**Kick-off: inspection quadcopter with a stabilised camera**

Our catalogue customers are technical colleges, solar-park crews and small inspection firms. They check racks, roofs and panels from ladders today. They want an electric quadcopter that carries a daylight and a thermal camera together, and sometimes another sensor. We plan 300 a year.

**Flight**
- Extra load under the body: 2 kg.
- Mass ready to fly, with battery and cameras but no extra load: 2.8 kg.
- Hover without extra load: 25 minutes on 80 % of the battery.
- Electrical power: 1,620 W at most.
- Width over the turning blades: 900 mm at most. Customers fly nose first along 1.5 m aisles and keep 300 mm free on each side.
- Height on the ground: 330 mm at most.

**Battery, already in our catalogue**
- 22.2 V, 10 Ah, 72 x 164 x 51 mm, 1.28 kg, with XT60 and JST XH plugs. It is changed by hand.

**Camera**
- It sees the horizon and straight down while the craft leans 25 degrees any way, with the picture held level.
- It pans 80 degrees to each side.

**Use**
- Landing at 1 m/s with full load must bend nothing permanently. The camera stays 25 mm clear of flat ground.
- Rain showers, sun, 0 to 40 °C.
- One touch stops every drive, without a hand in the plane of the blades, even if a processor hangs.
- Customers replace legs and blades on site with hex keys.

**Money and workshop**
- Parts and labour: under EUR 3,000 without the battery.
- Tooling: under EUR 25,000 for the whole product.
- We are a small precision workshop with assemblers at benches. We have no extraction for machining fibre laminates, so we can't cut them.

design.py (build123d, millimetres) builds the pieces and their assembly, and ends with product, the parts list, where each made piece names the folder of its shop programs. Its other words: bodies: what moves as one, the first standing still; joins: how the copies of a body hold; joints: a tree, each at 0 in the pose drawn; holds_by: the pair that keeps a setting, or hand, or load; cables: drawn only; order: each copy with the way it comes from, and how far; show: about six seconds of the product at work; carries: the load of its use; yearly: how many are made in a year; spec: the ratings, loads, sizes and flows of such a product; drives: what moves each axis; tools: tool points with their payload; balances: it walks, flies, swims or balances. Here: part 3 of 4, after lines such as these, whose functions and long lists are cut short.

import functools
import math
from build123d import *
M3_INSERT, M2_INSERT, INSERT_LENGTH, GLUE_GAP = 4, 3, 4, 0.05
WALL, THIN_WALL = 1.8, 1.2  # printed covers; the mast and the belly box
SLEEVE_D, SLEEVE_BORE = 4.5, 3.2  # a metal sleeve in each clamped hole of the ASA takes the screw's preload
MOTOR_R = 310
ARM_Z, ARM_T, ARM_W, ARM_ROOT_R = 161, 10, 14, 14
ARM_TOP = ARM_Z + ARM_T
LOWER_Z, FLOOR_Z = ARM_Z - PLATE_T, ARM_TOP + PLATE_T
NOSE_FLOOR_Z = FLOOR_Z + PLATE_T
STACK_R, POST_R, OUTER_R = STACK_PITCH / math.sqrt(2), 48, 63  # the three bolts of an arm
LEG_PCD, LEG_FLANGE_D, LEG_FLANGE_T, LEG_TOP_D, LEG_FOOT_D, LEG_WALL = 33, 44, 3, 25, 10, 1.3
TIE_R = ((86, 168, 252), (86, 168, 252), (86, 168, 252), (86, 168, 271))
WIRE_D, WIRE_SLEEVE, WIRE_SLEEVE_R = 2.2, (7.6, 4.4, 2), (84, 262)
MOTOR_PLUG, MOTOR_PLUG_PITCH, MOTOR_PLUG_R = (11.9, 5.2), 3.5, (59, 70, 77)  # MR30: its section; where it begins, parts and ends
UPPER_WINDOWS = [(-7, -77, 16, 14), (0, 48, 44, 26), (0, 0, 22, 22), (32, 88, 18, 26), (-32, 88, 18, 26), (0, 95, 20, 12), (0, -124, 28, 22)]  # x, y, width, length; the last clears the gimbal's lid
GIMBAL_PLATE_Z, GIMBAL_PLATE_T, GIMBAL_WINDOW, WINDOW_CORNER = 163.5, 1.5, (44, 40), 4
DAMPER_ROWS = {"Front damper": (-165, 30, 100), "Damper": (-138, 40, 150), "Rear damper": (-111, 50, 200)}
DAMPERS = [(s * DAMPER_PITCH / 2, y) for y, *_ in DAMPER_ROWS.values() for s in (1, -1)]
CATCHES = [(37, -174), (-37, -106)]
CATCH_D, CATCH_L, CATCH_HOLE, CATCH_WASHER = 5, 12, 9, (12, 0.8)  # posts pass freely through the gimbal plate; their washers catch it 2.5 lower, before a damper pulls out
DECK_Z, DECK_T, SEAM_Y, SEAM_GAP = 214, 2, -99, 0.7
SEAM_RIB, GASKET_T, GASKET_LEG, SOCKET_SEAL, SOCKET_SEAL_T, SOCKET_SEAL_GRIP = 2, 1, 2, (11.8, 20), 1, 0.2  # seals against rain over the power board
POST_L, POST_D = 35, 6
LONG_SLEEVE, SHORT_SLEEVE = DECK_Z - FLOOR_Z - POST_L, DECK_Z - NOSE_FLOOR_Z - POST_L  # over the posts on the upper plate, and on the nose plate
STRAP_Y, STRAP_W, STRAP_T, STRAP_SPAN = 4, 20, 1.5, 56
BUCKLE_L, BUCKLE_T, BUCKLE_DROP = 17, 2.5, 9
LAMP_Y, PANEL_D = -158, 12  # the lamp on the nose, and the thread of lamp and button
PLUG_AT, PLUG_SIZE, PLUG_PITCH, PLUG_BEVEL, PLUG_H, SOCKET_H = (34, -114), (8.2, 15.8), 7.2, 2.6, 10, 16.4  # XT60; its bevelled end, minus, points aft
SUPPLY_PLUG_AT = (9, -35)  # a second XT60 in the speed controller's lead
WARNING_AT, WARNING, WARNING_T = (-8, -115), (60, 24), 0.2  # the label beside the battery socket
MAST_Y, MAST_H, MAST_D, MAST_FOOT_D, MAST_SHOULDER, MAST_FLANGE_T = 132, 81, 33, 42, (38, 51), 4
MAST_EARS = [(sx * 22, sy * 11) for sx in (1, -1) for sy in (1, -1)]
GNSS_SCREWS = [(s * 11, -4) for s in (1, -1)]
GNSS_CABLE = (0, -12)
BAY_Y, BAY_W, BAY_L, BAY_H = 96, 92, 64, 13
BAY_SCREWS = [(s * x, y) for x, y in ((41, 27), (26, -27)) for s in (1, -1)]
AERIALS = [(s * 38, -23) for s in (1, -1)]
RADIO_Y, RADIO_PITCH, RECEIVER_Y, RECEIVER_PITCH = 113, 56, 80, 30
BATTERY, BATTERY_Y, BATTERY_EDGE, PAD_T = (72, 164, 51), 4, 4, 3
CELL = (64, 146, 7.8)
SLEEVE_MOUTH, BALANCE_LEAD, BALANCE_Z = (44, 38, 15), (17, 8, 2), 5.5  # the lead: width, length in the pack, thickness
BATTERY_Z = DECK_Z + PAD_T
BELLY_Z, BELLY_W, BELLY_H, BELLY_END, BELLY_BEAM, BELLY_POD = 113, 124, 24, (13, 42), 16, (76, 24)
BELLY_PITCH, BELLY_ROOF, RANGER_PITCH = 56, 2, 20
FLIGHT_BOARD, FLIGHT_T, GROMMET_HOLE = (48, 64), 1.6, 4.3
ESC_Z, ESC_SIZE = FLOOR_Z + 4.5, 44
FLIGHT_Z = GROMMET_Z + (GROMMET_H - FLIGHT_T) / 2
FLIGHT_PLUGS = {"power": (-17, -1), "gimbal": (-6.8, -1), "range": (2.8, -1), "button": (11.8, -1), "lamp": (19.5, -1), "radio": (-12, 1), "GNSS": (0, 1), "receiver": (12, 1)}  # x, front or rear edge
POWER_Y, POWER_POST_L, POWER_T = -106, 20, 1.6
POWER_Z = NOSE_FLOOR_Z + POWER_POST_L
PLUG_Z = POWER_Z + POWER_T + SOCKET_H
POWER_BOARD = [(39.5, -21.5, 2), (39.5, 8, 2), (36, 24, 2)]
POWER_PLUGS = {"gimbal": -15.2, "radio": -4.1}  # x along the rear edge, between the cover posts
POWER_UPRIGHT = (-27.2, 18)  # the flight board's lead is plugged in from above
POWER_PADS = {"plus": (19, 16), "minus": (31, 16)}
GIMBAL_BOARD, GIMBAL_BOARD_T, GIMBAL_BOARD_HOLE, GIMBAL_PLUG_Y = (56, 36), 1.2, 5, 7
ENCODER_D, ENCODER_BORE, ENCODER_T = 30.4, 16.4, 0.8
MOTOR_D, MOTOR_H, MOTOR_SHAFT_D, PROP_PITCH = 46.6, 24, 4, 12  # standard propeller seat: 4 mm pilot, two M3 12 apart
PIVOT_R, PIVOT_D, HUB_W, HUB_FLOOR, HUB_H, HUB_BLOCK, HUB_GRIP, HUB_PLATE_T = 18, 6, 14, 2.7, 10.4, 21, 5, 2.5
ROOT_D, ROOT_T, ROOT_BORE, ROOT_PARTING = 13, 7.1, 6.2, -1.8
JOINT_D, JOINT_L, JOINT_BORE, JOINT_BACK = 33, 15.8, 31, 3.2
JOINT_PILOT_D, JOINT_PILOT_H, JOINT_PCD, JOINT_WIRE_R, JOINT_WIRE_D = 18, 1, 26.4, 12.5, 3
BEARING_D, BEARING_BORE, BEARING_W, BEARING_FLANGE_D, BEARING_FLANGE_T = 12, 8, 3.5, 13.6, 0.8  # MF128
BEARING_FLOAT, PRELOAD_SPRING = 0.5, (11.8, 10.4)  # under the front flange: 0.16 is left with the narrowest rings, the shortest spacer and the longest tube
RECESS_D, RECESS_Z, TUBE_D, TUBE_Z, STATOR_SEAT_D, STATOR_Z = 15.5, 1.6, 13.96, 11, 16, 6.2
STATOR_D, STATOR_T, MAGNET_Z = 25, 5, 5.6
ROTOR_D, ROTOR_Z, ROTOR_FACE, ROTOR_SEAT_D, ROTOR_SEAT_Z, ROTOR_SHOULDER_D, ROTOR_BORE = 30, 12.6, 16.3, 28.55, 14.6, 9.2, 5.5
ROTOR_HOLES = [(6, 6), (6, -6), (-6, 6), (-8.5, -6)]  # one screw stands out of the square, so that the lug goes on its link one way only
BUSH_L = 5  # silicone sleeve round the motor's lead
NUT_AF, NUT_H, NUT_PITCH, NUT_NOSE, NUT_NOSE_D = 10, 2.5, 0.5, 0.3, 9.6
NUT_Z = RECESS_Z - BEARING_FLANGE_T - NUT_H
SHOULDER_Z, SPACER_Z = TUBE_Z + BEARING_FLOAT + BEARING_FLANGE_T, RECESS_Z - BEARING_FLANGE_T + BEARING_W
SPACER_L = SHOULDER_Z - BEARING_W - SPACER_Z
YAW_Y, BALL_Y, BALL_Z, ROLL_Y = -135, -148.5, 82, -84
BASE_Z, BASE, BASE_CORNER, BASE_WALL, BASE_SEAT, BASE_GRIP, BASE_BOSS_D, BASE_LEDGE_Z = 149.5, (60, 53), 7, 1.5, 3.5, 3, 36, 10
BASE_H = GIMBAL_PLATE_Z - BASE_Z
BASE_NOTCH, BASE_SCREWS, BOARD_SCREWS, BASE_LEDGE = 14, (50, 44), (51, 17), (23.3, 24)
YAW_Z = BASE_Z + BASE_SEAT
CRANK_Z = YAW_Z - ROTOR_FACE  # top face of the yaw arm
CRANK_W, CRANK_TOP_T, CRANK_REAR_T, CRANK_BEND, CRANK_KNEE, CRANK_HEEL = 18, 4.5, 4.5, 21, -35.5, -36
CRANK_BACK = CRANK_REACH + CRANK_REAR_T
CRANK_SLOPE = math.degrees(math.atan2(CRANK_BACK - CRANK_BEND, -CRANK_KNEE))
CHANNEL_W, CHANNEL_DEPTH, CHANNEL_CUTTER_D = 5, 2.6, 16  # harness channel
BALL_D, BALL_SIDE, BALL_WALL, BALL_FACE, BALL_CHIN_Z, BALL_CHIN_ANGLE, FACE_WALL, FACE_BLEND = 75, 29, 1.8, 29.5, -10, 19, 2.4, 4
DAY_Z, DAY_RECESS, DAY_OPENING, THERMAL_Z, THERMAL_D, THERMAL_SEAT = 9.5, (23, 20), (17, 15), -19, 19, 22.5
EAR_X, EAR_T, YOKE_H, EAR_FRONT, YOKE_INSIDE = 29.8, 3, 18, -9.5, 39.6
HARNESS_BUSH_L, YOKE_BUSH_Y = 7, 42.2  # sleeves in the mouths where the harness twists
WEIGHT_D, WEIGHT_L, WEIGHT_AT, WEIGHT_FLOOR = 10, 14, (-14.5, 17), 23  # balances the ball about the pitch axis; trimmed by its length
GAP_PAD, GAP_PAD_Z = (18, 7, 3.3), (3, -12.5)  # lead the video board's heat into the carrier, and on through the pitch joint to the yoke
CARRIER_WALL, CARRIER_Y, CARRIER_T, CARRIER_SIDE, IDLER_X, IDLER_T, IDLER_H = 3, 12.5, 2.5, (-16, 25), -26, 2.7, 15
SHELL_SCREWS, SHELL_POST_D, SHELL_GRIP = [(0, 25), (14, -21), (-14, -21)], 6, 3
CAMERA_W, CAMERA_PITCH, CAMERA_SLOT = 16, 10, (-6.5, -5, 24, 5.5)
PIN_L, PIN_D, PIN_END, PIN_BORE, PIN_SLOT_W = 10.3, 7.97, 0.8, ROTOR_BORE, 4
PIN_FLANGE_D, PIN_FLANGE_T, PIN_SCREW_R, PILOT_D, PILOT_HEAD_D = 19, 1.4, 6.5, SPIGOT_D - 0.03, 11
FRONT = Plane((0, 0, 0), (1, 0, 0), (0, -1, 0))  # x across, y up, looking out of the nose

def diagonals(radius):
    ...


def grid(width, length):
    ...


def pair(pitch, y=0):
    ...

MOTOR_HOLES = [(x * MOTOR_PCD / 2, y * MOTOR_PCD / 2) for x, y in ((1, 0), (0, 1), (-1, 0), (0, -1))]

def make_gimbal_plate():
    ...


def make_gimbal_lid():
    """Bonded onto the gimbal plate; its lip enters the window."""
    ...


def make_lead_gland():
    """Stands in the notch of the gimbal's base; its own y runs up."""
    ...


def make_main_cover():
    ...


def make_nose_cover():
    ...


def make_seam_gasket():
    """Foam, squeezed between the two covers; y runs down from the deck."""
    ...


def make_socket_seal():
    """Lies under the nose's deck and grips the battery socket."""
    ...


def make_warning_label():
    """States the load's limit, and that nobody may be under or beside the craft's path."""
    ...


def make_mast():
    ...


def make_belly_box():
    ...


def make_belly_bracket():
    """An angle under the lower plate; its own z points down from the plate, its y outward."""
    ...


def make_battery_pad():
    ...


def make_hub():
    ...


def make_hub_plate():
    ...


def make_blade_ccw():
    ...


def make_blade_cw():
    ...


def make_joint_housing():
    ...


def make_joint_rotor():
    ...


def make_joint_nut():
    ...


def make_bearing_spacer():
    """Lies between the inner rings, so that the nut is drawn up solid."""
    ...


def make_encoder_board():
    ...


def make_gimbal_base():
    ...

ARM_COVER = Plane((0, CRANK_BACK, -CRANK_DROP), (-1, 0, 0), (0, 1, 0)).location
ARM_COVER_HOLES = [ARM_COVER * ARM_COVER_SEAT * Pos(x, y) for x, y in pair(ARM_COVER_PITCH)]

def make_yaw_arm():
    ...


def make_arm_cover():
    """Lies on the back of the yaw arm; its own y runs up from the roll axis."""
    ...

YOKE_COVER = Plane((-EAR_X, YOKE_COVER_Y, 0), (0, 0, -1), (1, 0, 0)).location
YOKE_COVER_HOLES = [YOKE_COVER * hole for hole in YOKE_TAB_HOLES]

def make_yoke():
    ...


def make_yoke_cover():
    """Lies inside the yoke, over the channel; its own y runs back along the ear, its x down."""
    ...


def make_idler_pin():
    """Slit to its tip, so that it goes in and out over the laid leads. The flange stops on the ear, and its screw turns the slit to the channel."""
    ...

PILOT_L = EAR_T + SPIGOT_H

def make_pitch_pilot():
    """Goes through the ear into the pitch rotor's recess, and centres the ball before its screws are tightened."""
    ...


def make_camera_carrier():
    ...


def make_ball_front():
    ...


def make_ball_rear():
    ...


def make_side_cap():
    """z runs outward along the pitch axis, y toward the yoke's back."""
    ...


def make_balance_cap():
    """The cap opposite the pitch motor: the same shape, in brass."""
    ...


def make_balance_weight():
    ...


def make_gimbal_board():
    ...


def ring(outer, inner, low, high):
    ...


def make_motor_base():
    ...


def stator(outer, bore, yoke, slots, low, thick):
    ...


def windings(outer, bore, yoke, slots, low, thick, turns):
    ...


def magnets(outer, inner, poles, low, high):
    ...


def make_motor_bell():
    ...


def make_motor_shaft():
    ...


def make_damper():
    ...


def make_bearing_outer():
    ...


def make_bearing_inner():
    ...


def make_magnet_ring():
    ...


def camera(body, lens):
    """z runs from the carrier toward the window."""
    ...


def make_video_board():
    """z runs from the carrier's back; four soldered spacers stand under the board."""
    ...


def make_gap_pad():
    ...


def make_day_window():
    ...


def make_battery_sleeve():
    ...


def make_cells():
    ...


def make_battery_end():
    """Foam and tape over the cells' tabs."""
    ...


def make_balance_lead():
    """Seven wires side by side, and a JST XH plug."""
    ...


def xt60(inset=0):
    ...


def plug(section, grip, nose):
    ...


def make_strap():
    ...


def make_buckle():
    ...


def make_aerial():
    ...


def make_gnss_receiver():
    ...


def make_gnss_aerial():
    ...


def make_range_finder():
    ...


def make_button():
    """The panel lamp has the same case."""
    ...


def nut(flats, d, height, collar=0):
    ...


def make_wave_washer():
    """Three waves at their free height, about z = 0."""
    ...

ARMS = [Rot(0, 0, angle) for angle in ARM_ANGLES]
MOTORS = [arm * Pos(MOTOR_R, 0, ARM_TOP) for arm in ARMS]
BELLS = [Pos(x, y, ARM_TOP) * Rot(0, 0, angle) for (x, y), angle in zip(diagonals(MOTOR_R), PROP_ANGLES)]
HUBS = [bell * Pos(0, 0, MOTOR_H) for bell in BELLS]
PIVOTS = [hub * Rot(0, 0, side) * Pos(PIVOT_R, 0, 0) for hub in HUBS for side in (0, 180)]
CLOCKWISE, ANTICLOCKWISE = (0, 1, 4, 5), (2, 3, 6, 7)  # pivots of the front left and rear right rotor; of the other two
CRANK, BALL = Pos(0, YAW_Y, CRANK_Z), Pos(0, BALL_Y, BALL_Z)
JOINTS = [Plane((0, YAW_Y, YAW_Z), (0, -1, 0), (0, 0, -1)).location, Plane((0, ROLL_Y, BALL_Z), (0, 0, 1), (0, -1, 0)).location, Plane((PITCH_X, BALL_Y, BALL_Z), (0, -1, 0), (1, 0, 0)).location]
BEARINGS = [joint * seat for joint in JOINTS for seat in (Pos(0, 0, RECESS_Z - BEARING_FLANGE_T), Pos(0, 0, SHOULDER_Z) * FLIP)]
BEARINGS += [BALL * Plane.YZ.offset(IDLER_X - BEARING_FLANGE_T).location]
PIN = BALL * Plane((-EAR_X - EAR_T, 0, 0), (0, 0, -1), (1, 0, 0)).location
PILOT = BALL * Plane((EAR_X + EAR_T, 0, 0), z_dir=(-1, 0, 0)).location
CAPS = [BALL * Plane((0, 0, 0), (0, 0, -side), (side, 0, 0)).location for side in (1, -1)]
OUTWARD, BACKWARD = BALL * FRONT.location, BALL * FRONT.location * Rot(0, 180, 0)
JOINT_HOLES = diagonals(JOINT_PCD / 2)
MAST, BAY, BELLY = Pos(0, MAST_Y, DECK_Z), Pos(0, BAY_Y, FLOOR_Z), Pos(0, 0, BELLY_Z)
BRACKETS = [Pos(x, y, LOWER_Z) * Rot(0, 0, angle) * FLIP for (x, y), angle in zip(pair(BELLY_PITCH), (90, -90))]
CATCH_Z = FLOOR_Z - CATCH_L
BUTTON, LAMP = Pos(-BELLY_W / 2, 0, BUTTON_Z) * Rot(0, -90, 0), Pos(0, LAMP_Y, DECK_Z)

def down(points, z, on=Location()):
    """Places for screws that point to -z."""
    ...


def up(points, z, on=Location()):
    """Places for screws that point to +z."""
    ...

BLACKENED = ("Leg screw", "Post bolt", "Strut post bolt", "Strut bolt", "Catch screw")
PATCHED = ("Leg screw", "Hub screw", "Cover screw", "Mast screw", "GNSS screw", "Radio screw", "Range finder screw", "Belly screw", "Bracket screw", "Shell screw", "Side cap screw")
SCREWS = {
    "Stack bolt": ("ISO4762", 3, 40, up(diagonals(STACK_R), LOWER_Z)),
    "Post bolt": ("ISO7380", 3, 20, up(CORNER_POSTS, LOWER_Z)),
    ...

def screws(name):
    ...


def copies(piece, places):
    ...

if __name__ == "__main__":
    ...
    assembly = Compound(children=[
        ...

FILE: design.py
        *copies(make_aerial(), down(AERIALS, BAY_H, BAY)),  # Rod aerial
        *copies(nut(8, 6, 2), up(AERIALS, BAY_H - WALL, BAY)),  # Aerial nut
        *copies(ring(M3_INSERT, 3, -INSERT_LENGTH, 0), up(BAY_SCREWS, 0, BAY) + down(MAST_EARS, 0, MAST)),  # Insert M3
        Pos(0, 0, FLOOR_Z) * make_main_cover(),  # Main cover-1
        Pos(0, 0, NOSE_FLOOR_Z) * make_nose_cover(),  # Nose cover-1
        Pos(0, SEAM_Y + SEAM_GAP - GASKET_T, DECK_Z) * Rot(-90, 0, 0) * make_seam_gasket(),  # Seam gasket-1
        Pos(*PLUG_AT, DECK_Z - DECK_T - SOCKET_SEAL_T) * make_socket_seal(),  # Socket seal-1
        Pos(*WARNING_AT, DECK_Z) * make_warning_label(),  # Warning label-1
        BUTTON * make_button(),  # Safety button-1
        LAMP * make_button(),  # Nose lamp-1
        *copies(nut(14, PANEL_D, 2), up([(0, 0)], -THIN_WALL, BUTTON) + up([(0, 0)], -DECK_T, LAMP)),  # Button nut
        MAST * make_gnss_receiver(),  # GNSS receiver-1
        MAST * Pos(0, 0, 16) * make_gnss_aerial(),  # GNSS aerial-1
        MAST * make_mast(),  # Mast-1
        BELLY * make_belly_box(),  # Belly box-1
        *copies(make_belly_bracket(), BRACKETS),  # Belly bracket
        BELLY * Pos(0, 0, BELLY_H - BELLY_ROOF) * make_range_finder(),  # Range finder-1
        Pos(0, BATTERY_Y, DECK_Z) * make_battery_pad(),  # Battery pad-1
        Pos(0, BATTERY_Y, BATTERY_Z) * make_battery_sleeve(),  # Battery sleeve-1
        Pos(0, BATTERY_Y + 3, BATTERY_Z + BATTERY[2] / 2) * make_cells(),  # Battery cells-1
        Pos(0, BATTERY_Y + 3 - CELL[1] / 2, BATTERY_Z + BATTERY[2] / 2) * make_battery_end(),  # Battery end-1
        Pos(0, BATTERY_Y - BATTERY[1] / 2 + 1.5, BATTERY_Z + BATTERY[2] / 2 + BALANCE_Z) * make_balance_lead(),  # Balance lead-1
        Pos(*PLUG_AT, PLUG_Z) * plug(xt60, PLUG_H, 7.5),  # Battery plug-1
        Pos(0, STRAP_Y, DECK_Z - DECK_T) * make_strap(),  # Strap-1
        Pos(BATTERY[0] / 2 + STRAP_T, STRAP_Y, BATTERY_Z + BATTERY[2] - BUCKLE_DROP) * make_buckle(),  # Buckle-1
        *copies(make_motor_base(), MOTORS),  # Motor base
        *copies(stator(40, 12, 19, 18, 8, 8), MOTORS),  # Motor stator
        *copies(windings(40, 12, 19, 18, 8, 8, 1.8), MOTORS),  # Motor windings
        *copies(ring(9, 4.04, 0, 4), [motor * Pos(0, 0, z) for motor in MOTORS for z in (1, 13)]),  # Motor bearing
        *copies(make_motor_bell(), BELLS),  # Motor bell
        *copies(ring(MOTOR_D, 44.4, 6.7, 17.2), BELLS),  # Motor flux ring
        *copies(magnets(44.4, 40.6, 24, 7.6, 16.4), BELLS),  # Motor magnets
        *copies(make_motor_shaft(), BELLS),  # Motor shaft
        *copies(ring(7, 3.2, 0.4, 0.96), BELLS),  # Motor circlip
        *copies(make_hub(), HUBS),  # Hub
        *copies(make_hub_plate(), [hub * Pos(0, 0, HUB_H) for hub in HUBS]),  # Hub plate
        *copies(make_blade_cw(), [PIVOTS[k] * Pos(0, 0, HUB_FLOOR + ROOT_T / 2) for k in CLOCKWISE]),  # Blade CW
        *copies(make_blade_ccw(), [PIVOTS[k] * Pos(0, 0, HUB_FLOOR + ROOT_T / 2) for k in ANTICLOCKWISE]),  # Blade CCW
        *copies(make_wave_washer(), [pivot * Pos(0, 0, (HUB_FLOOR + ROOT_T + HUB_H) / 2) for pivot in PIVOTS]),  # Wave washer
        *copies(make_damper(), down(DAMPERS[:2], GIMBAL_PLATE_Z + GIMBAL_PLATE_T)),  # Front damper
        *copies(make_damper(), down(DAMPERS[2:4], GIMBAL_PLATE_Z + GIMBAL_PLATE_T)),  # Damper
        *copies(make_damper(), down(DAMPERS[4:], GIMBAL_PLATE_Z + GIMBAL_PLATE_T)),  # Rear damper
        *copies(ring(CATCH_D, 3, 0, CATCH_L), down(CATCHES, CATCH_Z)),  # Catch post
        *copies(ring(CATCH_WASHER[0], 3.2, 0, CATCH_WASHER[1]), up(CATCHES, CATCH_Z)),  # Catch washer
        Pos(0, 0, GIMBAL_PLATE_Z) * make_gimbal_plate(),  # Gimbal plate-1
        Pos(0, YAW_Y, BASE_Z) * make_gimbal_base(),  # Gimbal base-1
        Pos(0, YAW_Y, GIMBAL_PLATE_Z + GIMBAL_PLATE_T) * make_gimbal_lid(),  # Gimbal lid-1
        Pos(0, YAW_Y + BASE[1] / 2, BASE_Z + BASE_LEDGE_Z) * FRONT.location * make_lead_gland(),  # Lead gland-1
        Pos(0, YAW_Y, BASE_Z + BASE_LEDGE_Z) * make_gimbal_board(),  # Gimbal board-1
        *copies(make_joint_housing(), JOINTS),  # Joint housing
        *copies(make_encoder_board(), [joint * Pos(0, 0, JOINT_BACK) for joint in JOINTS]),  # Encoder board
        *copies(stator(STATOR_D, 14, 16.4, 12, STATOR_Z, STATOR_T), JOINTS),  # Joint stator
        *copies(windings(STATOR_D, 14, 16.4, 12, STATOR_Z, STATOR_T, 0.9), JOINTS),  # Joint windings
        *copies(make_magnet_ring(), JOINTS),  # Joint magnet ring
        *copies(make_joint_rotor(), JOINTS),  # Joint rotor
        *copies(make_joint_nut(), [joint * Pos(0, 0, NUT_Z) for joint in JOINTS]),  # Joint nut
        *copies(make_bearing_spacer(), [joint * Pos(0, 0, SPACER_Z) for joint in JOINTS]),  # Bearing spacer
        *copies(ring(*PRELOAD_SPRING, 0, SPACER_L), [joint * Pos(0, 0, SPACER_Z) for joint in JOINTS]),  # Preload spring
        *copies(ring(JOINT_WIRE_D - 0.04, 2, 0, BUSH_L), [joint * Pos(JOINT_WIRE_R, 0, -wall) for joint, wall in zip(JOINTS, (BASE_GRIP, CRANK_REAR_T - CHANNEL_DEPTH, CARRIER_WALL))]),  # Lead bush
        *copies(make_bearing_outer(), BEARINGS),  # Bearing outer ring
        *copies(make_bearing_inner(), BEARINGS),  # Bearing inner ring
        CRANK * make_yaw_arm(),  # Yaw arm-1
        CRANK * ARM_COVER * make_arm_cover(),  # Arm cover-1
        BALL * make_yoke(),  # Yoke-1
        PIN * make_idler_pin(),  # Idler pin-1
        PILOT * make_pitch_pilot(),  # Pitch pilot-1
        BALL * YOKE_COVER * make_yoke_cover(),  # Yoke cover-1
        *copies(ring(ROTOR_BORE - 0.04, 4.5, 0, HARNESS_BUSH_L), [*[joint * Pos(0, 0, NUT_Z) for joint in JOINTS[:2]], BACKWARD * Pos(0, 0, YOKE_BUSH_Y)]),  # Harness bush
        CAPS[0] * make_side_cap(),  # Side cap-1
        CAPS[1] * make_balance_cap(),  # Balance cap-1

        OUTWARD * Pos(*WEIGHT_AT, WEIGHT_FLOOR - WEIGHT_L) * make_balance_weight(),  # Balance weight-1
        *copies(make_gap_pad(), down([(0, z) for z in GAP_PAD_Z], CARRIER_Y + CARRIER_T, BACKWARD)),  # Gap pad
        BALL * make_camera_carrier(),  # Camera carrier-1
        OUTWARD * Pos(0, DAY_Z, -CARRIER_Y) * camera(30, 38.5),  # Day camera-1
        OUTWARD * Pos(0, THERMAL_Z, -CARRIER_Y) * camera(22, 32.5),  # Thermal camera-1
        BACKWARD * Pos(0, 0, CARRIER_Y + CARRIER_T) * make_video_board(),  # Video board-1
        BALL * make_ball_front(),  # Ball front-1
        BALL * make_ball_rear(),  # Ball rear-1
        *copies(ring(M2_INSERT, 2, -INSERT_LENGTH, 0), down(SHELL_SCREWS, CARRIER_Y, BACKWARD)),  # Insert M2
        OUTWARD * Pos(0, DAY_Z, BALL_FACE - 1.4) * make_day_window(),  # Day window-1
        OUTWARD * Pos(0, THERMAL_Z, THERMAL_SEAT) * ring(THERMAL_D - 0.6, 0, 0, 1),  # Thermal window-1
        *screws("Stack bolt"),  # Stack bolt
        *screws("Post bolt"),  # Post bolt
        *screws("Motor screw"),  # Motor screw
        *screws("Leg screw"),  # Leg screw
        *screws("Post screw"),  # Post screw
        *screws("Strut post bolt"),  # Strut post bolt
        *screws("Strut bolt"),  # Strut bolt
        *screws("Nose plate screw"),  # Nose plate screw
        *screws("Power board screw"),  # Power board screw
        *screws("Cover screw"),  # Cover screw
        *screws("Radio screw"),  # Radio screw
        *screws("GNSS screw"),  # GNSS screw
        *screws("Mast screw"),  # Mast screw
        *screws("Range finder screw"),  # Range finder screw
        *screws("Bracket screw"),  # Bracket screw
        *screws("Catch screw"),  # Catch screw
        *screws("Belly screw"),  # Belly screw
        *screws("Hub screw"),  # Hub screw
        *screws("Pivot screw"),  # Pivot screw
        *screws("Gimbal plate screw"),  # Gimbal plate screw
        *screws("Gimbal board screw"),  # Gimbal board screw
        *screws("Yaw housing screw"),  # Yaw housing screw
        *screws("Roll housing screw"),  # Roll housing screw
        *screws("Arm cover screw"),  # Arm cover screw
        *screws("Pitch housing screw"),  # Pitch housing screw
        *screws("Yaw rotor screw"),  # Yaw rotor screw
        *screws("Roll rotor screw"),  # Roll rotor screw
        *screws("Pitch rotor screw"),  # Pitch rotor screw
        *screws("Camera screw"),  # Camera screw
        *screws("Shell screw"),  # Shell screw
        *screws("Yoke cover screw"),  # Yoke cover screw
        *screws("Pin screw"),  # Pin screw
        *screws("Side cap screw"),  # Side cap screw
    ])


# ---------------------------------------------------------------- Product

ROTORS = ("front left", "rear left", "rear right", "front right")
BLADES = {k: f"Blade {hand}-{n}" for hand, pivots in (("CW", CLOCKWISE), ("CCW", ANTICLOCKWISE)) for n, k in enumerate(pivots, 1)}
ROTOR_MOTOR = "brushless outrunner motor 4008, 380 KV, 18N24P, 6S, 16 A, shaft 4"
JOINT_MOTOR = "frameless gimbal motor 2505, 12N14P, 12 V, 0.04 N m"
PACK = "lithium polymer battery pack 6S 22.2 V 10 Ah 25C with balance lead"  # flight packs have no cut-off, which would drop the craft: the flight board reads the voltage and lands
X, Y, Z = Vector(1, 0, 0), Vector(0, 1, 0), Vector(0, 0, 1)


def named(piece, *numbers):
    return [f"{piece}-{n}" for n in numbers or (1,)]


def run(piece, last, first=1):
    return named(piece, *range(first, last + 1))


def each(piece, count, k):
    """The copies that belong to unit k, where each unit has count of them."""
    return run(piece, count * (k + 1), count * k + 1)


def all_screws(name):
    return run(name, len(SCREWS[name][3]))


def made(folder, material, finish, threads=()):
    return {"folder": folder, "material": material, "finish": finish, **({"threads": list(threads)} if threads else {})}


def bought(name, material, finish, grams, threads=(), **more):
    return {"bought": name, "material": material, "finish": finish, "grams": grams, **({"threads": list(threads)} if threads else {}), **more}


def thread(d, start, end, pitch=None, male=False):
    return {"male": male, "d": d, "pitch": pitch or {2: 0.4, 3: 0.5}[d], "from": list(start), "to": list(end)}


def tapped(d, points, low, high):
    return [thread(d, (x, y, low), (x, y, high)) for x, y in points]


BLACK, ANODISED, DARK = "#17181a plastic", "black anodised", "#2b2c2f paint"
PIECES = {
    "Lower plate": made("lower_plate", "aluminium 6061-T6", ANODISED),
    "Upper plate": made("upper_plate", "aluminium 6061-T6", ANODISED),
    "Nose plate": made("nose_plate", "aluminium 6061-T6", ANODISED),
    "Gimbal plate": made("gimbal_plate", "aluminium 6061-T6", ANODISED),
    "Arm": made("arm", "aluminium 7075-T6", ANODISED),  # a drawn section: this alloy can't be extruded hollow in the ordinary way
    "Root block": made("root_block", "aluminium 6061-T6", "aluminium"),
    "Motor seat": made("motor_seat", "aluminium 6061-T6", ANODISED, tapped(3, diagonals(LEG_PCD / 2), 0, ARM_T)),
    "Leg": made("leg", "PA6-GF30", BLACK),
    "Seam gasket": made("seam_gasket", "foam", "black rubber"),  # closed-cell, adhesive on one face
    "Socket seal": made("socket_seal", "rubber EPDM", "black rubber"),
    "Gimbal lid": made("gimbal_lid", "resin", DARK),
    "Lead gland": made("lead_gland", "rubber EPDM", "black rubber"),
    "Belly bracket": made("belly_bracket", "aluminium 5052-H32", "aluminium"),
    "Main cover": made("main_cover", "ASA", "#242528 plastic"),
    "Nose cover": made("nose_cover", "ASA", "#242528 plastic"),
    "Radio housing": made("radio_housing", "ASA", "#242528 plastic"),
    "Mast": made("mast", "ASA", BLACK),
    "Belly box": made("belly_box", "resin", "#3a3b3f paint"),
    "Battery pad": made("battery_pad", "rubber EPDM", "black rubber"),
    "Hub": made("hub", "aluminium 6061-T6", "aluminium", tapped(3, pair(2 * PIVOT_R), 0, HUB_H)),
    "Hub plate": made("hub_plate", "aluminium 6061-T6", "aluminium"),
    "Blade CW": made("blade_cw", "PA6-GF30", "#6f7073 plastic"),
    "Blade CCW": made("blade_ccw", "PA6-GF30", "#6f7073 plastic"),
    "Gimbal base": made("gimbal_base", "aluminium 6061-T6", ANODISED, tapped(3, grid(*BASE_SCREWS), BASE_H, BASE_H - 7.5) + tapped(2, grid(*BOARD_SCREWS), BASE_LEDGE_Z, BASE_LEDGE_Z - 5.8)),
    "Joint housing": made("joint_housing", "aluminium 6061-T6", ANODISED, tapped(2, JOINT_HOLES, 0, JOINT_BACK)),
    "Joint rotor": made("joint_rotor", "aluminium 6061-T6", ANODISED, tapped(2, ROTOR_HOLES, ROTOR_FACE, ROTOR_Z) + [thread(BEARING_BORE, (0, 0, NUT_Z), (0, 0, RECESS_Z), NUT_PITCH, True)]),
    "Joint nut": made("joint_nut", "brass C360", "brass", [thread(BEARING_BORE, (0, 0, 0), (0, 0, NUT_H), NUT_PITCH)]),
    "Bearing spacer": made("bearing_spacer", "stainless steel 303", "stainless steel"),
    "Yaw arm": made("yaw_arm", "aluminium 6061-T6", ANODISED, [thread(2, hole.position, (hole * Pos(0, 0, -4)).position) for hole in ARM_COVER_HOLES]),
    "Arm cover": made("arm_cover", "aluminium 5052-H32", ANODISED),
    "Yoke": made("yoke", "aluminium 6061-T6", ANODISED, [thread(2, (-EAR_X - EAR_T, 0, PIN_SCREW_R), (-EAR_X, 0, PIN_SCREW_R)), *[thread(2, hole.position, (hole * Pos(0, 0, -4)).position) for hole in YOKE_COVER_HOLES]]),
    "Yoke cover": made("yoke_cover", "stainless steel 304", "blackened steel"),
    "Idler pin": made("idler_pin", "stainless steel 303", "stainless steel", tapped(2, [(0, 0)], -PIN_FLANGE_T, PIN_END)),
    "Pitch pilot": made("pitch_pilot", "aluminium 6061-T6", "aluminium", tapped(2, [(0, 0)], -PIN_FLANGE_T, PILOT_L)),
    "Camera carrier": made("camera_carrier", "aluminium 6061-T6", ANODISED),
    "Ball front": made("ball_front", "resin", DARK),  # the ball's resin is a heat-resistant grade, post-cured for 120 C
    "Ball rear": made("ball_rear", "resin", DARK),
    "Side cap": made("side_cap", "resin", DARK),
    "Balance cap": made("balance_cap", "brass C360", DARK),
    "Balance weight": made("balance_weight", "brass C360", "brass"),
    "Power board": made("power_board", "FR4", "green"),
    "Flight board": made("flight_board", "FR4", "green"),
    "Gimbal board": made("gimbal_board", "FR4", "green"),
    "Encoder board": made("encoder_board", "FR4", "green"),
    "Motor base": bought(ROTOR_MOTOR, "aluminium 7075", "aluminium", 12, tapped(3, MOTOR_HOLES, 0, 4.2)),
    "Motor stator": bought(ROTOR_MOTOR, "laminated silicon steel", "steel", 20),
    "Motor windings": bought(ROTOR_MOTOR, "copper", "copper", 17),
    "Motor bearing": bought(ROTOR_MOTOR, "bearing steel", "steel", 1),
    "Motor bell": bought(ROTOR_MOTOR, "aluminium 7075", "aluminium", 7.5, tapped(3, pair(PROP_PITCH), MOTOR_H, MOTOR_H - 4.5)),
    "Motor flux ring": bought(ROTOR_MOTOR, "steel", "black paint", 11),
    "Motor magnets": bought(ROTOR_MOTOR, "neodymium", "nickel", 10),
    "Motor shaft": bought(ROTOR_MOTOR, "stainless steel", "steel", 2.8),
    "Motor circlip": bought(ROTOR_MOTOR, "spring steel", "blackened steel", 0.1),
    "Joint stator": bought(JOINT_MOTOR, "laminated silicon steel", "steel", 6),
    "Joint windings": bought(JOINT_MOTOR, "copper", "copper", 5),
    "Joint magnet ring": bought(JOINT_MOTOR, "steel ring with neodymium magnets", "nickel", 8.5),
    "Bearing outer ring": bought("flanged ball bearing MF128ZZ 8 x 12 x 3.5", "bearing steel", "steel", 0.7),
    "Bearing inner ring": bought("flanged ball bearing MF128ZZ 8 x 12 x 3.5", "bearing steel", "steel", 0.4),
    "Battery sleeve": bought(PACK, "PVC", "#2a7fc0 plastic", 60),
    "Battery cells": bought(PACK, "lithium polymer", "aluminium", 1200),
    "Battery end": bought(PACK, "PVC", "#27357a plastic", 10),
    "Balance lead": bought(PACK, "nylon", "white plastic", 6),
    "Battery plug": bought("XT60 female plug, 60 A", "nylon", "#f2c230 plastic", 4),
    "Battery socket": bought("XT60 male board connector, 60 A", "nylon", "#f2c230 plastic", 4),
    "Supply plug": bought("XT60 female plug, 60 A", "nylon", "#f2c230 plastic", 4),
    "Supply socket": bought("XT60 male plug, 60 A", "nylon", "#f2c230 plastic", 4),
    "Motor plug": bought("MR30 three-pole male plug, 30 A", "nylon", BLACK, 1.3),
    "Motor socket": bought("MR30 three-pole female plug, 30 A", "nylon", BLACK, 1.3),
    "Wire sleeve": bought("braided sleeving 6 mm, cut to length", "PET", "#b9babd plastic", 0.7, flexible=True),
    "Strap": bought("hook-and-loop battery strap 20 x 300", "webbing", "black fabric", 7, flexible=True),
    "Buckle": bought("loop buckle for 20 mm webbing", "acetal (POM)", "black plastic", 1.4),
    "Speed controller": bought("four-channel brushless speed controller 6S 4 x 45 A with current sensor, 30.5 stack", "FR4", "#1c1c1e plastic", 18),
    "Video radio": bought("digital video and telemetry radio 12 V 5 W", "aluminium", "dark grey anodised", 32, tapped(3, pair(RADIO_PITCH), 0, 5)),
    "Control receiver": bought("radio control receiver 5 V 0.5 W", "aluminium", "dark grey anodised", 8, tapped(3, pair(RECEIVER_PITCH), 0, 5)),
    "Rod aerial": bought("elbow rod aerial with bulkhead and pigtail", "TPU", "#3a3b3f plastic", 6, [thread(6, (0, 0, 0), (0, 0, -6.5), 0.75, True)]),
    "Aerial nut": bought("panel nut M6 x 0.75", "brass", "brass", 0.5, [thread(6, (0, 0, 0), (0, 0, 2), 0.75)]),
    "GNSS receiver": bought("GNSS receiver with compass, 5 V 0.4 W", "aluminium", "dark grey anodised", 14, tapped(3, GNSS_SCREWS, 0, 6) + [thread(6.35, (0, 0, 16), (0, 0, 21), 0.706, True)]),
    "GNSS aerial": bought("helical GNSS aerial, SMA", "PC", "black plastic", 18, [thread(6.35, (0, 0, 0), (0, 0, 5.5), 0.706)]),
    "Range finder": bought("laser range finder 5 V 0.4 W", "ABS", "#1d2b26 plastic", 9, tapped(3, pair(RANGER_PITCH), 0, -6)),
    "Safety button": bought("sealed push button 12 mm, momentary, with red ring light 3 V", "aluminium", "black anodised", 4, [thread(PANEL_D, (0, 0, 0), (0, 0, -9), 0.75, True)]),
    "Nose lamp": bought("sealed panel lamp 12 mm, red LED ring 3 V 0.01 W", "aluminium", "black anodised", 3, [thread(PANEL_D, (0, 0, 0), (0, 0, -9), 0.75, True)]),
    "Warning label": bought("printed warning label 60 x 24, self-adhesive, weatherproof", "PET", "#f2c230 plastic", 0.4),
    "Button nut": bought("panel nut M12 x 0.75", "brass", "nickel", 1, [thread(PANEL_D, (0, 0, 0), (0, 0, 2), 0.75)]),
    "Day camera": bought("daylight camera module 4K with lens, 1 W", "aluminium", "black anodised", 18, tapped(2, pair(CAMERA_PITCH), 0, 5)),
    "Thermal camera": bought("thermal camera core 256 x 192 with lens, 0.4 W", "aluminium", "black anodised", 13, tapped(2, pair(CAMERA_PITCH), 0, 5)),
    "Video board": bought("video encoder module with inertial sensor, 12 V 1.5 W", "FR4", "green", 6),
    "Day window": bought("coated glass window 22.4 x 19.4 x 1", "glass", "clear", 1),
    "Thermal window": bought("germanium window 18.4 x 1", "germanium", "#15161c plastic", 1.4),
    "Cover post": bought(f"aluminium round spacer M3 x {POST_L}, threaded, outside 6", "aluminium", "black anodised", 2, tapped(3, [(0, 0)], 0, POST_L)),
    "Board post": bought(f"aluminium round spacer M3 x {POWER_POST_L}, threaded, outside 6", "aluminium", "black anodised", 1.2, tapped(3, [(0, 0)], 0, POWER_POST_L)),
    "Short spacer": bought("aluminium round spacer M3 x 3, plain, outside 6", "aluminium", "aluminium", 0.2),
    "Long spacer": bought("aluminium round spacer M3 x 8, plain, outside 6", "aluminium", "aluminium", 0.4),
    "Strut spacer": bought(f"aluminium round spacer M3 x {ARM_T}, plain, outside 6", "aluminium", "black anodised", 0.5),
    **{name: bought(f"aluminium compression limiter M3 x {length}, knurled, outside {SLEEVE_D}", "aluminium", "aluminium", grams)
       for name, length, grams in (("Long sleeve", LONG_SLEEVE, 0.13), ("Short sleeve", SHORT_SLEEVE, 0.09), ("Deck sleeve", DECK_T, 0.04))},
    "Grommet": bought("flight board damping grommet M3", "silicone", "#2a5fc0 rubber", 0.1),
    **{name: bought(f"gimbal damping ball, silicone {shore} Shore A, for 7 mm holes, rated {grams} g", "silicone", "#a9abad rubber", 0.6) for name, (_, shore, grams) in DAMPER_ROWS.items()},
    "Catch post": bought(f"aluminium round spacer M3 x {CATCH_L}, threaded, outside 5", "aluminium", "black anodised", 0.5, tapped(3, [(0, 0)], 0, CATCH_L)),
    "Catch washer": bought("fender washer 3.2 x 12 x 0.8", "steel", "blackened steel", 0.7),
    "Preload spring": bought("crest-to-crest wave spring 11.8 x 10.4, free height 6.5, 15 N at 4.5", "stainless spring steel 301", "stainless steel", 0.2),
    "Gap pad": bought("thermal gap pad 3 W/mK, 18 x 7", "silicone", "#8fa3b8 rubber", 1),
    "Lead bush": bought("silicone sleeve 2 x 3, cut to length", "silicone", "black rubber", 0.03),
    "Harness bush": bought("silicone sleeve 4.5 x 5.5, cut to length", "silicone", "black rubber", 0.06),
    "Cable tie": bought("cable tie 2.5 x 100, nylon, 80 N", "pa66", "black nylon", 0.3, flexible=True),
    "Press nut": {"bought": "CLINCH M3"},
    "Arm stud": {"bought": "STUD M3x18"},
    "Arm nut": {"bought": "ISO4032 M3", "finish": "blackened steel"},
    "Lock nut": {"bought": "ISO10511 M3"},
    "Insert M3": {"bought": "INSERT M3x4"},
    "Insert M2": {"bought": "INSERT M2x4"},
    "Wave washer": bought("light wave spring washer 6.4 x 12, strip 0.15, free height 0.9, 20 N at 0.6", "stainless spring steel 301", "stainless steel", 0.1, flexible=True),
    **{name: {"bought": f"{kind} M{d}x{length}", "finish": "blackened steel" if name in BLACKENED else "stainless steel"} for name, (kind, d, length, _) in SCREWS.items()},
    **{name: {"bought": f"{kind} M{d}x{length} with nylon patch", "material": "steel" if name in BLACKENED else "stainless steel", "finish": "blackened steel" if name in BLACKENED else "stainless steel",
              "threads": [thread(d, (0, 0, 0), (0, 0, -length), male=True)]}
       for name, (kind, d, length, _) in SCREWS.items() if name in PATCHED},
    "Stack bolt": bought("socket cap screw M3 x 40, threaded to the head, 12.9", "steel", "blackened steel", 2.4, [thread(3, (0, 0, 0), (0, 0, -40), male=True)]),
}


def motor_fixed(k):
    return [f"Motor {part}-{k + 1}" for part in ("base", "stator", "windings")] + each("Motor bearing", 2, k)


def motor_turning(k):
    return [f"Motor {part}-{k + 1}" for part in ("bell", "flux ring", "magnets", "shaft", "circlip")]


def joint_fixed(j):
    return [f"{part}-{j + 1}" for part in ("Joint housing", "Encoder board", "Joint stator", "Joint windings", "Lead bush", "Preload spring")] + each("Bearing outer ring", 2, j)


def joint_turning(j):
    return [f"Joint {part}-{j + 1}" for part in ("rotor", "magnet ring", "nut")] + named("Bearing spacer", j + 1) + each("Bearing inner ring", 2, j)


BODIES = {
    "frame": ["Lower plate-1"],  # with the gimbal's plate and base, which give a little on their dampers
    **{f"{name} rotor": motor_turning(k) + named("Hub", k + 1) + named("Hub plate", k + 1) + each("Hub screw", 2, k) + each("Pivot screw", 2, k) + each("Wave washer", 2, k) for k, name in enumerate(ROTORS)},
    **{f"{ROTORS[k // 2]} blade {k % 2 + 1}": [BLADES[k]] for k in sorted(BLADES)},
    "yaw arm": joint_turning(0) + joint_fixed(1) + ["Yaw arm-1", "Arm cover-1", "Harness bush-1"] + all_screws("Yaw rotor screw") + all_screws("Roll housing screw") + all_screws("Arm cover screw"),
    "yoke": joint_turning(1) + joint_turning(2) + ["Yoke-1", "Yoke cover-1", "Idler pin-1", "Pin screw-1", "Pitch pilot-1", "Bearing inner ring-7", "Side cap-1", "Balance cap-1"]
    + run("Harness bush", 3, 2) + all_screws("Roll rotor screw") + all_screws("Pitch rotor screw") + all_screws("Side cap screw") + all_screws("Yoke cover screw"),
    "ball": joint_fixed(2) + ["Camera carrier-1", "Bearing outer ring-7", "Day camera-1", "Thermal camera-1", "Video board-1", "Ball front-1", "Ball rear-1", "Day window-1", "Thermal window-1"]
    + ["Balance weight-1"] + run("Gap pad", 2) + run("Insert M2", 3) + all_screws("Pitch housing screw") + all_screws("Camera screw") + all_screws("Shell screw"),
}

ALL_DAMPERS = [copy for name in DAMPER_ROWS for copy in run(name, 2)]
SLEEVES = {"Main cover-1": run("Long sleeve", 6) + run("Short sleeve", 2) + run("Deck sleeve", 2), "Nose cover-1": run("Short sleeve", 6, 3), "Mast-1": run("Short sleeve", 10, 7)}
JOINS = [
    *[[copy, "Nose plate-1", "press"] for copy in run("Press nut", 14, 13)],
    *[[copy, cover, "press"] for cover, sleeves in SLEEVES.items() for copy in sleeves],
    *[[copy, "Upper plate-1", "press"] for copy in run("Press nut", 4) + run("Arm stud", 4)],
    *[[copy, "Lower plate-1", "press"] for copy in run("Press nut", 10, 5)],
    *[[f"Press nut-{10 + n}", f"Belly bracket-{n}", "press"] for n in (1, 2)],
    *[[f"{core}-{n}", f"Arm-{n}", "glue"] for n in range(1, 5) for core in ("Root block", "Motor seat")],  # structural epoxy
    *[[copy, "Radio housing-1", "press"] for copy in run("Insert M3", 4)],  # knurled, and melted in with a hot tip
    *[[copy, "Main cover-1", "press"] for copy in run("Insert M3", 8, 5)],  # melted in likewise
    *[[copy, "Ball front-1", "glue"] for copy in run("Insert M2", 3)],  # resin doesn't melt: epoxy fills their knurl
    *[[copy, f"Arm-{k + 1}", "tie"] for k in range(4) for copy in each("Cable tie", 3, k)],
    *[[copy, f"Wire sleeve-{k + 1}", "tie"] for k in range(4) for copy in each("Cable tie", 3, k)[:2]],
    *[[copy, "Upper plate-1", "glue"] for copy in run("Motor socket", 4) + ["Supply socket-1"]],  # on insulating mounting tape
    *[[copy, plate, "snap"] for copy in ALL_DAMPERS for plate in ("Nose plate-1", "Gimbal plate-1")],
    *[[f"Bearing outer ring-{n + 1}", f"Joint housing-{n // 2 + 1}", "glue"] for n in range(6)],  # retaining compound, which cures under the preload
    *[[f"{a}-{j}", f"{b}-{j}", "glue"] for j in (1, 2, 3) for a, b in (("Joint stator", "Joint housing"), ("Encoder board", "Joint housing"), ("Lead bush", "Joint housing"), ("Joint magnet ring", "Joint rotor"))],
    *[[bush, seat, "glue"] for bush, seat in zip(run("Harness bush", 3), ("Joint rotor-1", "Joint rotor-2", "Yoke-1"))],
    ["Bearing outer ring-7", "Camera carrier-1", "press"],
    ["Pitch pilot-1", "Yoke-1", "glue"], ["Bearing inner ring-7", "Idler pin-1", "glue"],  # low-strength compound: pilot and pin are drawn by their M2 threads when the ball is changed
    ["Gimbal lid-1", "Gimbal plate-1", "glue"], ["Lead gland-1", "Gimbal base-1", "glue"],  # flexible sealant
    ["Balance weight-1", "Ball front-1", "glue"], ["Seam gasket-1", "Main cover-1", "glue"], ["Socket seal-1", "Nose cover-1", "glue"], ["Warning label-1", "Nose cover-1", "glue"],
    *[[copy, "Camera carrier-1", "glue"] for copy in run("Gap pad", 2)],  # self-adhesive
    ["Day window-1", "Ball front-1", "glue"], ["Thermal window-1", "Ball front-1", "glue"], ["Battery pad-1", "Main cover-1", "glue"], ["Battery socket-1", "Power board-1", "solder"],
    ["Balance lead-1", "Battery end-1", "glue"], ["Battery end-1", "Battery sleeve-1", "glue"],  # taped and shrink-wrapped by the pack's maker
    *[[f"{kind} plug-{n}", f"{kind} socket-{n}", "press"] for kind, count in (("Battery", 1), ("Supply", 1), ("Motor", 4)) for n in range(1, count + 1)],  # held by their sprung contacts, and pulled by hand
    ["Strap-1", "Battery sleeve-1", "tie"], ["Strap-1", "Main cover-1", "tie"], ["Strap-1", "Buckle-1", "tie"],  # drawn tight and closed by hook and loop
]


def put(names, way=None, travel=30, **more):
    return {"put": [names] if isinstance(names, str) else names, **({"from": list(way), "travel": travel} if way is not None else {}), **more}


def group(name, *steps):
    return {"group": name, "steps": list(steps)}


def drive_in(name, numbers=None):
    """A group of screws, each along its own axis; they all point the same way."""
    length, places = SCREWS[name][2:]
    first = numbers[0] - 1 if numbers else 0
    return put(named(name, *numbers) if numbers else all_screws(name), Plane(places[first]).z_dir, length + 30)


def bearing(n):
    return [f"Bearing outer ring-{n}", f"Bearing inner ring-{n}"]


def cartridge(j, name):
    out, n = Plane(JOINTS[j]).z_dir, j + 1
    return [group(f"{name} rotor", put(f"Joint rotor-{n}"), put(f"Joint magnet ring-{n}", -out), *([] if name == "pitch" else [put(f"Harness bush-{n}", -out, 10)])),
            group(f"{name} joint", put(f"Joint housing-{n}"), put(f"Lead bush-{n}", -out), put(f"Encoder board-{n}", out), put([f"Joint stator-{n}", f"Joint windings-{n}"], out),
                  put(bearing(2 * n - 1), -out), put(f"Bearing spacer-{n}", out), put(f"Preload spring-{n}", out), put(bearing(2 * n), out), put(f"@{name} rotor", out), put(f"Joint nut-{n}", -out))]


ALONG_ARM = [Vector(*point, 0) for point in diagonals(1)]
ORDER = [
    # Frame and rotor motors. All leads are soldered to their plugs on the bench
    *[group(f"arm {n}", put(f"Arm-{n}"), put(f"Root block-{n}", -way, 70), put(f"Motor seat-{n}", way)) for n, way in enumerate(ALONG_ARM, 1)],
    put("Lower plate-1"), put(run("Press nut", 10, 5), Z), *[put(f"@arm {n}", Z) for n in range(1, 5)],
    group("upper plate", put("Upper plate-1"), put(run("Press nut", 4) + run("Arm stud", 4), Z)), put("@upper plate", Z),
    put(run("Arm nut", 4), -Z), put(run("Cover post", 4), Z), drive_in("Post bolt"), drive_in("Stack bolt"),
    *[put(motor_fixed(k) + motor_turning(k), Z) for k in range(4)], drive_in("Motor screw"), put(run("Leg", 4), -Z), drive_in("Leg screw"),
    put(run("Short spacer", 4), Z), put("Speed controller-1", Z), put(run("Motor socket", 4) + ["Supply socket-1"], Z),
    *[put(f"Motor plug-{n}", way, 7) for n, way in enumerate(ALONG_ARM, 1)], put(run("Wire sleeve", 4), Z), put(run("Cable tie", 12), in_place="tied"), put(run("Long spacer", 4), Z),
    group("flight board", put("Flight board-1"), put(run("Grommet", 4), Z, 10)), put("@flight board", Z), put(run("Lock nut", 4), Z),
    group("nose plate", put("Nose plate-1"), put(run("Press nut", 14, 13), Z), put(run("Catch post", 2), -Z), drive_in("Catch screw", [1, 2])), put("@nose plate", Z),
    put(named("Strut spacer", 1, 3), X), put(named("Strut spacer", 2, 4), -X), drive_in("Strut bolt"),
    put(run("Board post", 4), Z), drive_in("Nose plate screw"), put(run("Cover post", 12, 5), Z, 45), drive_in("Strut post bolt"), drive_in("Post screw"),
    # The gimbal is wired from the ball outward. The ball's two leads hang out of its idler bearing, follow it into the yoke's open channel and are drawn through the roll shaft; then the slit pin goes in over them, and the channel's cover slides down behind the ball
    *cartridge(0, "yaw"), *cartridge(1, "roll"), *cartridge(2, "pitch"),
    group("front shell", put("Ball front-1"), put(run("Insert M2", 3) + ["Balance weight-1"], Y), put(["Day window-1", "Thermal window-1"], -Y)),
    group("ball", put("Camera carrier-1"), put(bearing(7), -X), put("@pitch joint", X), drive_in("Pitch housing screw"), put(["Day camera-1", "Thermal camera-1"], -Y), put(run("Gap pad", 2), Y), put("Video board-1", Y), drive_in("Camera screw"),
          put("@front shell", -Y, 50), put("Ball rear-1", Y, 40), drive_in("Shell screw")),
    group("camera head", put("Yoke-1"), put("Harness bush-3", -Y), put("@roll joint", Y), drive_in("Roll rotor screw"), put("@ball", -Y, 60), put("Pitch pilot-1", X), drive_in("Pitch rotor screw"),
          put("Idler pin-1", -X), drive_in("Pin screw"), put("Yoke cover-1", Z, 45), drive_in("Yoke cover screw"), put("Side cap-1", X), put("Balance cap-1", -X), drive_in("Side cap screw", [1]), drive_in("Side cap screw", [2])),
    # The leads are laid in the yaw arm before its cover goes on. All four plugs go into the gimbal board while the base is open; the lead to the airframe then stays with the gimbal
    group("gimbal cover", put("Gimbal plate-1"), put("Gimbal lid-1", Z)),
    group("gimbal", put("Gimbal base-1"), put("Lead gland-1", Z), put("@yaw joint", -Z), drive_in("Yaw housing screw"), put("Gimbal board-1", Z), drive_in("Gimbal board screw"), put("Yaw arm-1", -Z), drive_in("Yaw rotor screw"),
          put("@camera head", -Y), put("Arm cover-1", Y), drive_in("Roll housing screw"), drive_in("Arm cover screw"), put("@gimbal cover", Z), drive_in("Gimbal plate screw"), put(ALL_DAMPERS, Z, 10)),
    put("@gimbal", -Z), put(run("Catch washer", 2), -Z), drive_in("Catch screw", [3, 4]),  # each damper's lip is drawn up through its hole with a loop of thread
    # Gimbal, range finder, button and radios are plugged in while the boards lie open; the covers go on last
    *[group(f"bracket {n}", put(f"Belly bracket-{n}"), put(f"Press nut-{10 + n}", way, 10)) for n, way in ((1, -X), (2, X))], put("@bracket 1", -Z), put("@bracket 2", -Z), drive_in("Bracket screw"),
    group("belly box", put("Belly box-1"), put("Range finder-1", -Z), drive_in("Range finder screw"), put("Button nut-1", -Z), put("Safety button-1", -X)), put("@belly box", -Z), drive_in("Belly screw", [1]), drive_in("Belly screw", [2]),
    put("Supply plug-1", -Y, 9), group("power board", put("Power board-1"), put("Battery socket-1", Z)), put("@power board", Z), drive_in("Power board screw"),
    put(["Video radio-1", "Control receiver-1"], Z), drive_in("Radio screw", range(1, 5)),  # the video radio on thermal paste
    group("radio housing", put("Radio housing-1"), put(run("Insert M3", 4), -Z), put(run("Rod aerial", 2), Z), put(run("Aerial nut", 2), -Z)), put("@radio housing", Z, 45), drive_in("Radio screw", range(5, 9)),
    # The nose cover goes on first: its lamp's lead hangs out of its open back, over the power board, and is plugged in afterwards
    group("nose cover", put("Nose cover-1"), put(SLEEVES["Nose cover-1"], Z), put("Socket seal-1", -Z, 45), put("Warning label-1", Z), put("Nose lamp-1", Z), put("Button nut-2", -Z, 45)), put("@nose cover", Z, 45), drive_in("Cover screw", range(9, 13)),
    # The GNSS lead's service loop lets it be plugged in with the main cover 120 up, or lying beside the craft
    group("mast", put("Mast-1"), put(SLEEVES["Mast-1"], Z, 90)),
    group("main cover", put("Main cover-1"), put(run("Insert M3", 8, 5) + SLEEVES["Main cover-1"], Z), put("Battery pad-1", Z), put("Seam gasket-1", -Y), put("GNSS receiver-1", Z), drive_in("GNSS screw"), put("GNSS aerial-1", Z),
          put("@mast", Z, 80), drive_in("Mast screw")),
    put("@main cover", Z, 60), drive_in("Cover screw", range(1, 9)),
    put(run("Hub", 4), Z), drive_in("Hub screw"), put(list(BLADES.values()), Z), put(run("Wave washer", 8), Z), put(run("Hub plate", 4), Z), drive_in("Pivot screw"),
    # The strap is pushed through its tunnel while the deck is bare, and the pack slides into it from the front
    put("Strap-1", in_place="threaded"), put("Buckle-1", X), put(["Battery sleeve-1", "Battery cells-1", "Battery end-1", "Balance lead-1"], -Y, 270), put("Battery plug-1", Z),
]


def cable(d, finish, body, *stations, on=Location()):
    """Stations are (point, direction); a name between them changes the body."""
    through = []
    for station in stations:
        if isinstance(station, str):
            body = station
        else:
            point, way = station
            through.append([body, list((on * Pos(*point)).position), list(((on * Pos(*way)).position - on.position).normalized())])
    return {"d": d, "finish": finish, "through": through}


def lead(d, finish, *stations, beside=X):
    """Supply and signal cores in one bundle, the return beside it."""
    return [cable(d, colour, "frame", *stations, on=Pos(beside * side * d / 2)) for side, colour in ((-1, finish), (1, "black rubber"))]


def flight_plug(name):
    """Where a lead meets its plug at the flight board's edge."""
    x, edge = FLIGHT_PLUGS[name]
    return (x, edge * (FLIGHT_BOARD[1] / 2 - 1), FLIGHT_Z + FLIGHT_T + 1.2)


def power_plug(name):
    return (POWER_PLUGS[name], POWER_Y + POWER_BOARD[-1][1] - 1, POWER_Z + POWER_T + 2)


def phase_wire(k, pole, beside):
    """From the speed controller past the cover's post to the motor's socket, and from its plug through the sleeve to the motor."""
    on_plate, in_plug, in_sleeve = FLOOR_Z + WIRE_D / 2 + 0.1, FLOOR_Z + MOTOR_PLUG[1] / 2, ARM_TOP + WIRE_SLEEVE[1] / 2
    start, pin, side = ESC_SIZE / math.sqrt(2) - abs(beside) + 0.8, pole * MOTOR_PLUG_PITCH, pole * WIRE_D
    runs = ([(start, beside, ESC_Z + 0.8), (POST_R - 6, beside, on_plate), (POST_R + 1, beside, on_plate), (MOTOR_PLUG_R[0], pin, in_plug)],
            [(MOTOR_PLUG_R[2], pin, in_plug), (WIRE_SLEEVE_R[0] + 1, side, in_sleeve), (TIE_R[3][-1] + 1.5, side, in_sleeve), (MOTOR_R - 23, side, ARM_TOP + 3.8), (MOTOR_R - 17, side, ARM_TOP + 3.8)])
    return [cable(WIRE_D, "black rubber", "frame", *[(point, X) for point in points], on=ARMS[k]) for points in runs]


LEAD_D, LEAD_END = 1.5, JOINT_BACK + ENCODER_T + 0.2  # a gimbal lead: up to seven cores of 32 AWG in PTFE, 0.5 across
PLUG_TOP, POWER_TOP, BOARD_TOP = PLUG_Z + PLUG_H, POWER_Z + POWER_T, BASE_Z + BASE_LEDGE_Z + GIMBAL_BOARD_T
ALONG_CRANK = (0, math.sin(math.radians(CRANK_SLOPE)), -math.cos(math.radians(CRANK_SLOPE)))


def crank_run(x):
    """Stations of a lead in the yaw arm's channel, from under the yaw shaft to the roll housing's back."""
    sunk = CHANNEL_DEPTH / 2
    on_back = lambda t: (x, YAW_Y + CRANK_BEND + t * ALONG_CRANK[1] + sunk * ALONG_CRANK[2], CRANK_Z + t * ALONG_CRANK[2] - sunk * ALONG_CRANK[1])
    return [((x, YAW_Y + 17, CRANK_Z - sunk), Y), (on_back(4), ALONG_CRANK), (on_back(45), ALONG_CRANK), ((x, YAW_Y + CRANK_BACK - sunk, CRANK_Z + CRANK_KNEE - 3), -Z)]


def through_yaw(x, side):
    """From a plug on the gimbal board, over and down through the hollow yaw shaft; the three leads lie in a triangle there, and fan out to x."""
    a, y = x * 0.5, YAW_Y + (0.45 if x else -0.9)
    return [((x, YAW_Y + side * (GIMBAL_PLUG_Y + 0.5), BOARD_TOP + 4.3), Z), ((a, (y + YAW_Y + side * GIMBAL_PLUG_Y) / 2, BOARD_TOP + 8.2), -side * Y), ((a, y, BOARD_TOP + 4), -Z), ((a, y, YAW_Z), -Z),
            "yaw arm", ((a, y, CRANK_Z + 3.7), -Z), ((x, y + 5.5, CRANK_Z - CHANNEL_DEPTH / 2), Y)]


def to_ball(side):
    """Stations of a lead from the gimbal board through both hollow shafts, along the yoke's channel and through the idler pin. The two leads lie side by side, and twist in the shafts."""
    x, z, floor = side * (LEAD_D + 0.1), BALL_Z + side * (LEAD_D + 0.1) / 2, -EAR_X - 1.25
    return [*through_yaw(x, 1), *crank_run(x), ((x, YAW_Y + CRANK_BACK - 1, BALL_Z + 5), -Z), ((x / 2, ROLL_Y + 0.5, BALL_Z), -Y),
            "yoke", ((1, BALL_Y + 45.5, z), -Y), ((-3.8, BALL_Y + 40.8, z), -X), ((-11.5, BALL_Y + 41.2, z), (-1, -0.6, 0)), ((-27.4, BALL_Y + 29.2, z), (-1, -0.8, 0)), ((floor, BALL_Y + 22, z), -Y),
            ((floor, BALL_Y + 4.2, z), -Y), ((floor + 4.6, BALL_Y - 0.4, z), X), "ball", ((-21.5, BALL_Y, z), X)]


def supply_lead(pad, pole, colour):
    """12 AWG from the power board to the second XT60, and from there to the speed controller; pole is -1 for plus."""
    (x, y), pin, z = pad, SUPPLY_PLUG_AT[0] + pole * PLUG_PITCH / 2, FLOOR_Z + PLUG_SIZE[0] / 2
    mouth = SUPPLY_PLUG_AT[1] - SOCKET_H - PLUG_H
    return [cable(4, colour, "frame", ((x, POWER_Y + y, POWER_Z), -Z), ((x - 9, POWER_Y + y + 3, z + 4), (-1, 0.6, -0.5)), ((pin, mouth - 9, z), Y), ((pin, mouth, z), Y)),
            cable(4, colour, "frame", ((pin, SUPPLY_PLUG_AT[1], z), Y), ((pin - 4, -ESC_SIZE / 2, ESC_Z + 1), Y))]


def through_window(x):
    """Stations of a range finder's lead from the flight board down to the belly."""
    middle = UPPER_WINDOWS[0][1] + 3
    return [(flight_plug("range"), -Y), ((x + 2, -58, 190), (-0.2, -1, -0.3)), ((x, middle, FLOOR_Z), -Z), ((x + 5, -60, 157), (0.4, 1, -0.2))]

# Supply rails
#   VBAT 22.2 V (25.2 full): pack > XT60 > three 25 A fuses side by side on the power board > 12 AWG leads with a second XT60 > speed controller, 4 x 45 A, with the current shunt > three 18 AWG wires and an MR30 to each rotor motor, 16.25 A peak
#     Hover takes 15 A, or 35 A with the full load. The flight board reads the shunt and holds bursts, which could reach 65 A, to the XT60's 60 A
#   12 V, 2 A: 1 A fuse > step-down converter on the power board, which limits its current > video radio (0.45 A)
#   12 V, 2 A: 2 A fuse > a second such converter > gimbal board > three bridge drivers > yaw, roll and pitch motor (0.5 A peak each), and > 0.75 A fuse > video board and cameras (0.25 A)
#     The 12 V leads end in JST ZE plugs, of four and of two ways, which fit no signal socket
#   5.5 V, 2.5 A: a 2 A fuse of its own > third converter > flight board > a current-limited 5 V regulator each for GNSS receiver, control receiver and range finder; 3.3 V regulators on the flight board and on the gimbal board (processors, inertial sensor, barometer, Hall encoders)
# Signals
#   Safety button > latch on the flight board > the buffer of the four throttle lines to the speed controller, and > the gimbal's three bridge drivers. A touch stops all seven drives, and they stay stopped, whatever the processor's pins stand at
#     A press of two seconds frees them once it is let go; the button's ring and the nose lamp then light. The rotors start only on a further command by radio. The XT60 plug isolates everything. There are no brakes
#   Encoder boards (sine and cosine) > gimbal board, in the same lead as their motor's phases; video board > gimbal board > video radio, in a lead of its own
#     The encoders repeat seven times a turn: at power-up each axis runs slowly to one of its stops and counts from there. The stops' angles are stored when the gimbal is calibrated
# Leads that pass a bush or a hollow shaft are threaded with bare crimps, which are then latched into their plugs at the gimbal board. A bundle of cores is drawn as one cable
CABLES = [
    cable(4.4, "#e8503a rubber", "frame", ((12, BATTERY_Y - BATTERY[1] / 2 + 1.5, 243), -Y), ((27, -98, 243), (1, -0.5, 0)), ((50, -95, 252), (0.3, -0.1, 1)), ((45, -111, 261), (-0.5, -1, -0.2)), ((PLUG_AT[0] + 1, PLUG_AT[1] - 5, 243), (-0.1, 0.1, -1)), ((PLUG_AT[0], PLUG_AT[1] - PLUG_PITCH / 2, PLUG_TOP), -Z)),
    cable(4.4, "black rubber", "frame", ((3, BATTERY_Y - BATTERY[1] / 2 + 1.5, 241), -Y), ((14, -97, 247), (0.8, -0.5, 0.3)), ((PLUG_AT[0] - 3, PLUG_AT[1] + 5, 241), (0.4, -0.2, -1)), ((PLUG_AT[0], PLUG_AT[1] + PLUG_PITCH / 2, PLUG_TOP), -Z)),
    *supply_lead(POWER_PADS["plus"], -1, "#e8503a rubber"), *supply_lead(POWER_PADS["minus"], 1, "black rubber"),
    *[wire for k in range(4) for pole, beside in ((-1, -4.5), (0, 4.5), (1, 6.8)) for wire in phase_wire(k, pole, beside)],
    cable(1.6, "white rubber", "frame", ((FLIGHT_BOARD[0] / 2 - 1, 0, FLIGHT_Z + FLIGHT_T + 1.2), X), ((FLIGHT_BOARD[0] / 2 + 6, 0, ESC_Z + 8.8), -Z), ((ESC_SIZE / 2 - 0.8, 0, ESC_Z + 3), -X)),
    *lead(1.4, "#e8503a rubber", ((POWER_UPRIGHT[0], POWER_Y + POWER_UPRIGHT[1], POWER_TOP + 4.3), Z), ((-22.5, -85.5, 207), (1, 0.8, 0)), ((-16.5, -76, 206), (0.2, 1, -0.2)), ((-17, -50, 196), (0, 1, -0.3)), (flight_plug("power"), Y)),
    *lead(1.4, "#e8503a rubber", (power_plug("radio"), Y), ((-11, -50, 203), Y), ((-12, 30, 203), Y), ((-8, 60, 182.2), Y), ((-8, RADIO_Y - 11, 182), Y)),
    cable(1.6, "white rubber", "frame", (flight_plug("radio"), Y), ((-12, 60, 182), Y), ((-11, RADIO_Y - 11, 182), Y)),
    *lead(1.2, "white rubber", (flight_plug("receiver"), Y), ((10, 62, 178), Y), ((10, RECEIVER_Y - 7, 177.5), Y)),
    # GNSS receiver, with a service loop under the deck
    *lead(1.4, "white rubber", (flight_plug("GNSS"), Y), ((0, 42, 192), Y), ((20, 70, 194), Y), ((0, 90, 196.5), -X), ((-20, 72, 199), -Y), ((0, 54, 202), X), ((14, 72, 204), Y), ((1, MAST_Y + GNSS_CABLE[1] - 14, 203), (-0.2, 1, 0)),
          ((0, MAST_Y + GNSS_CABLE[1], DECK_Z - 1), Z), beside=X + Z),
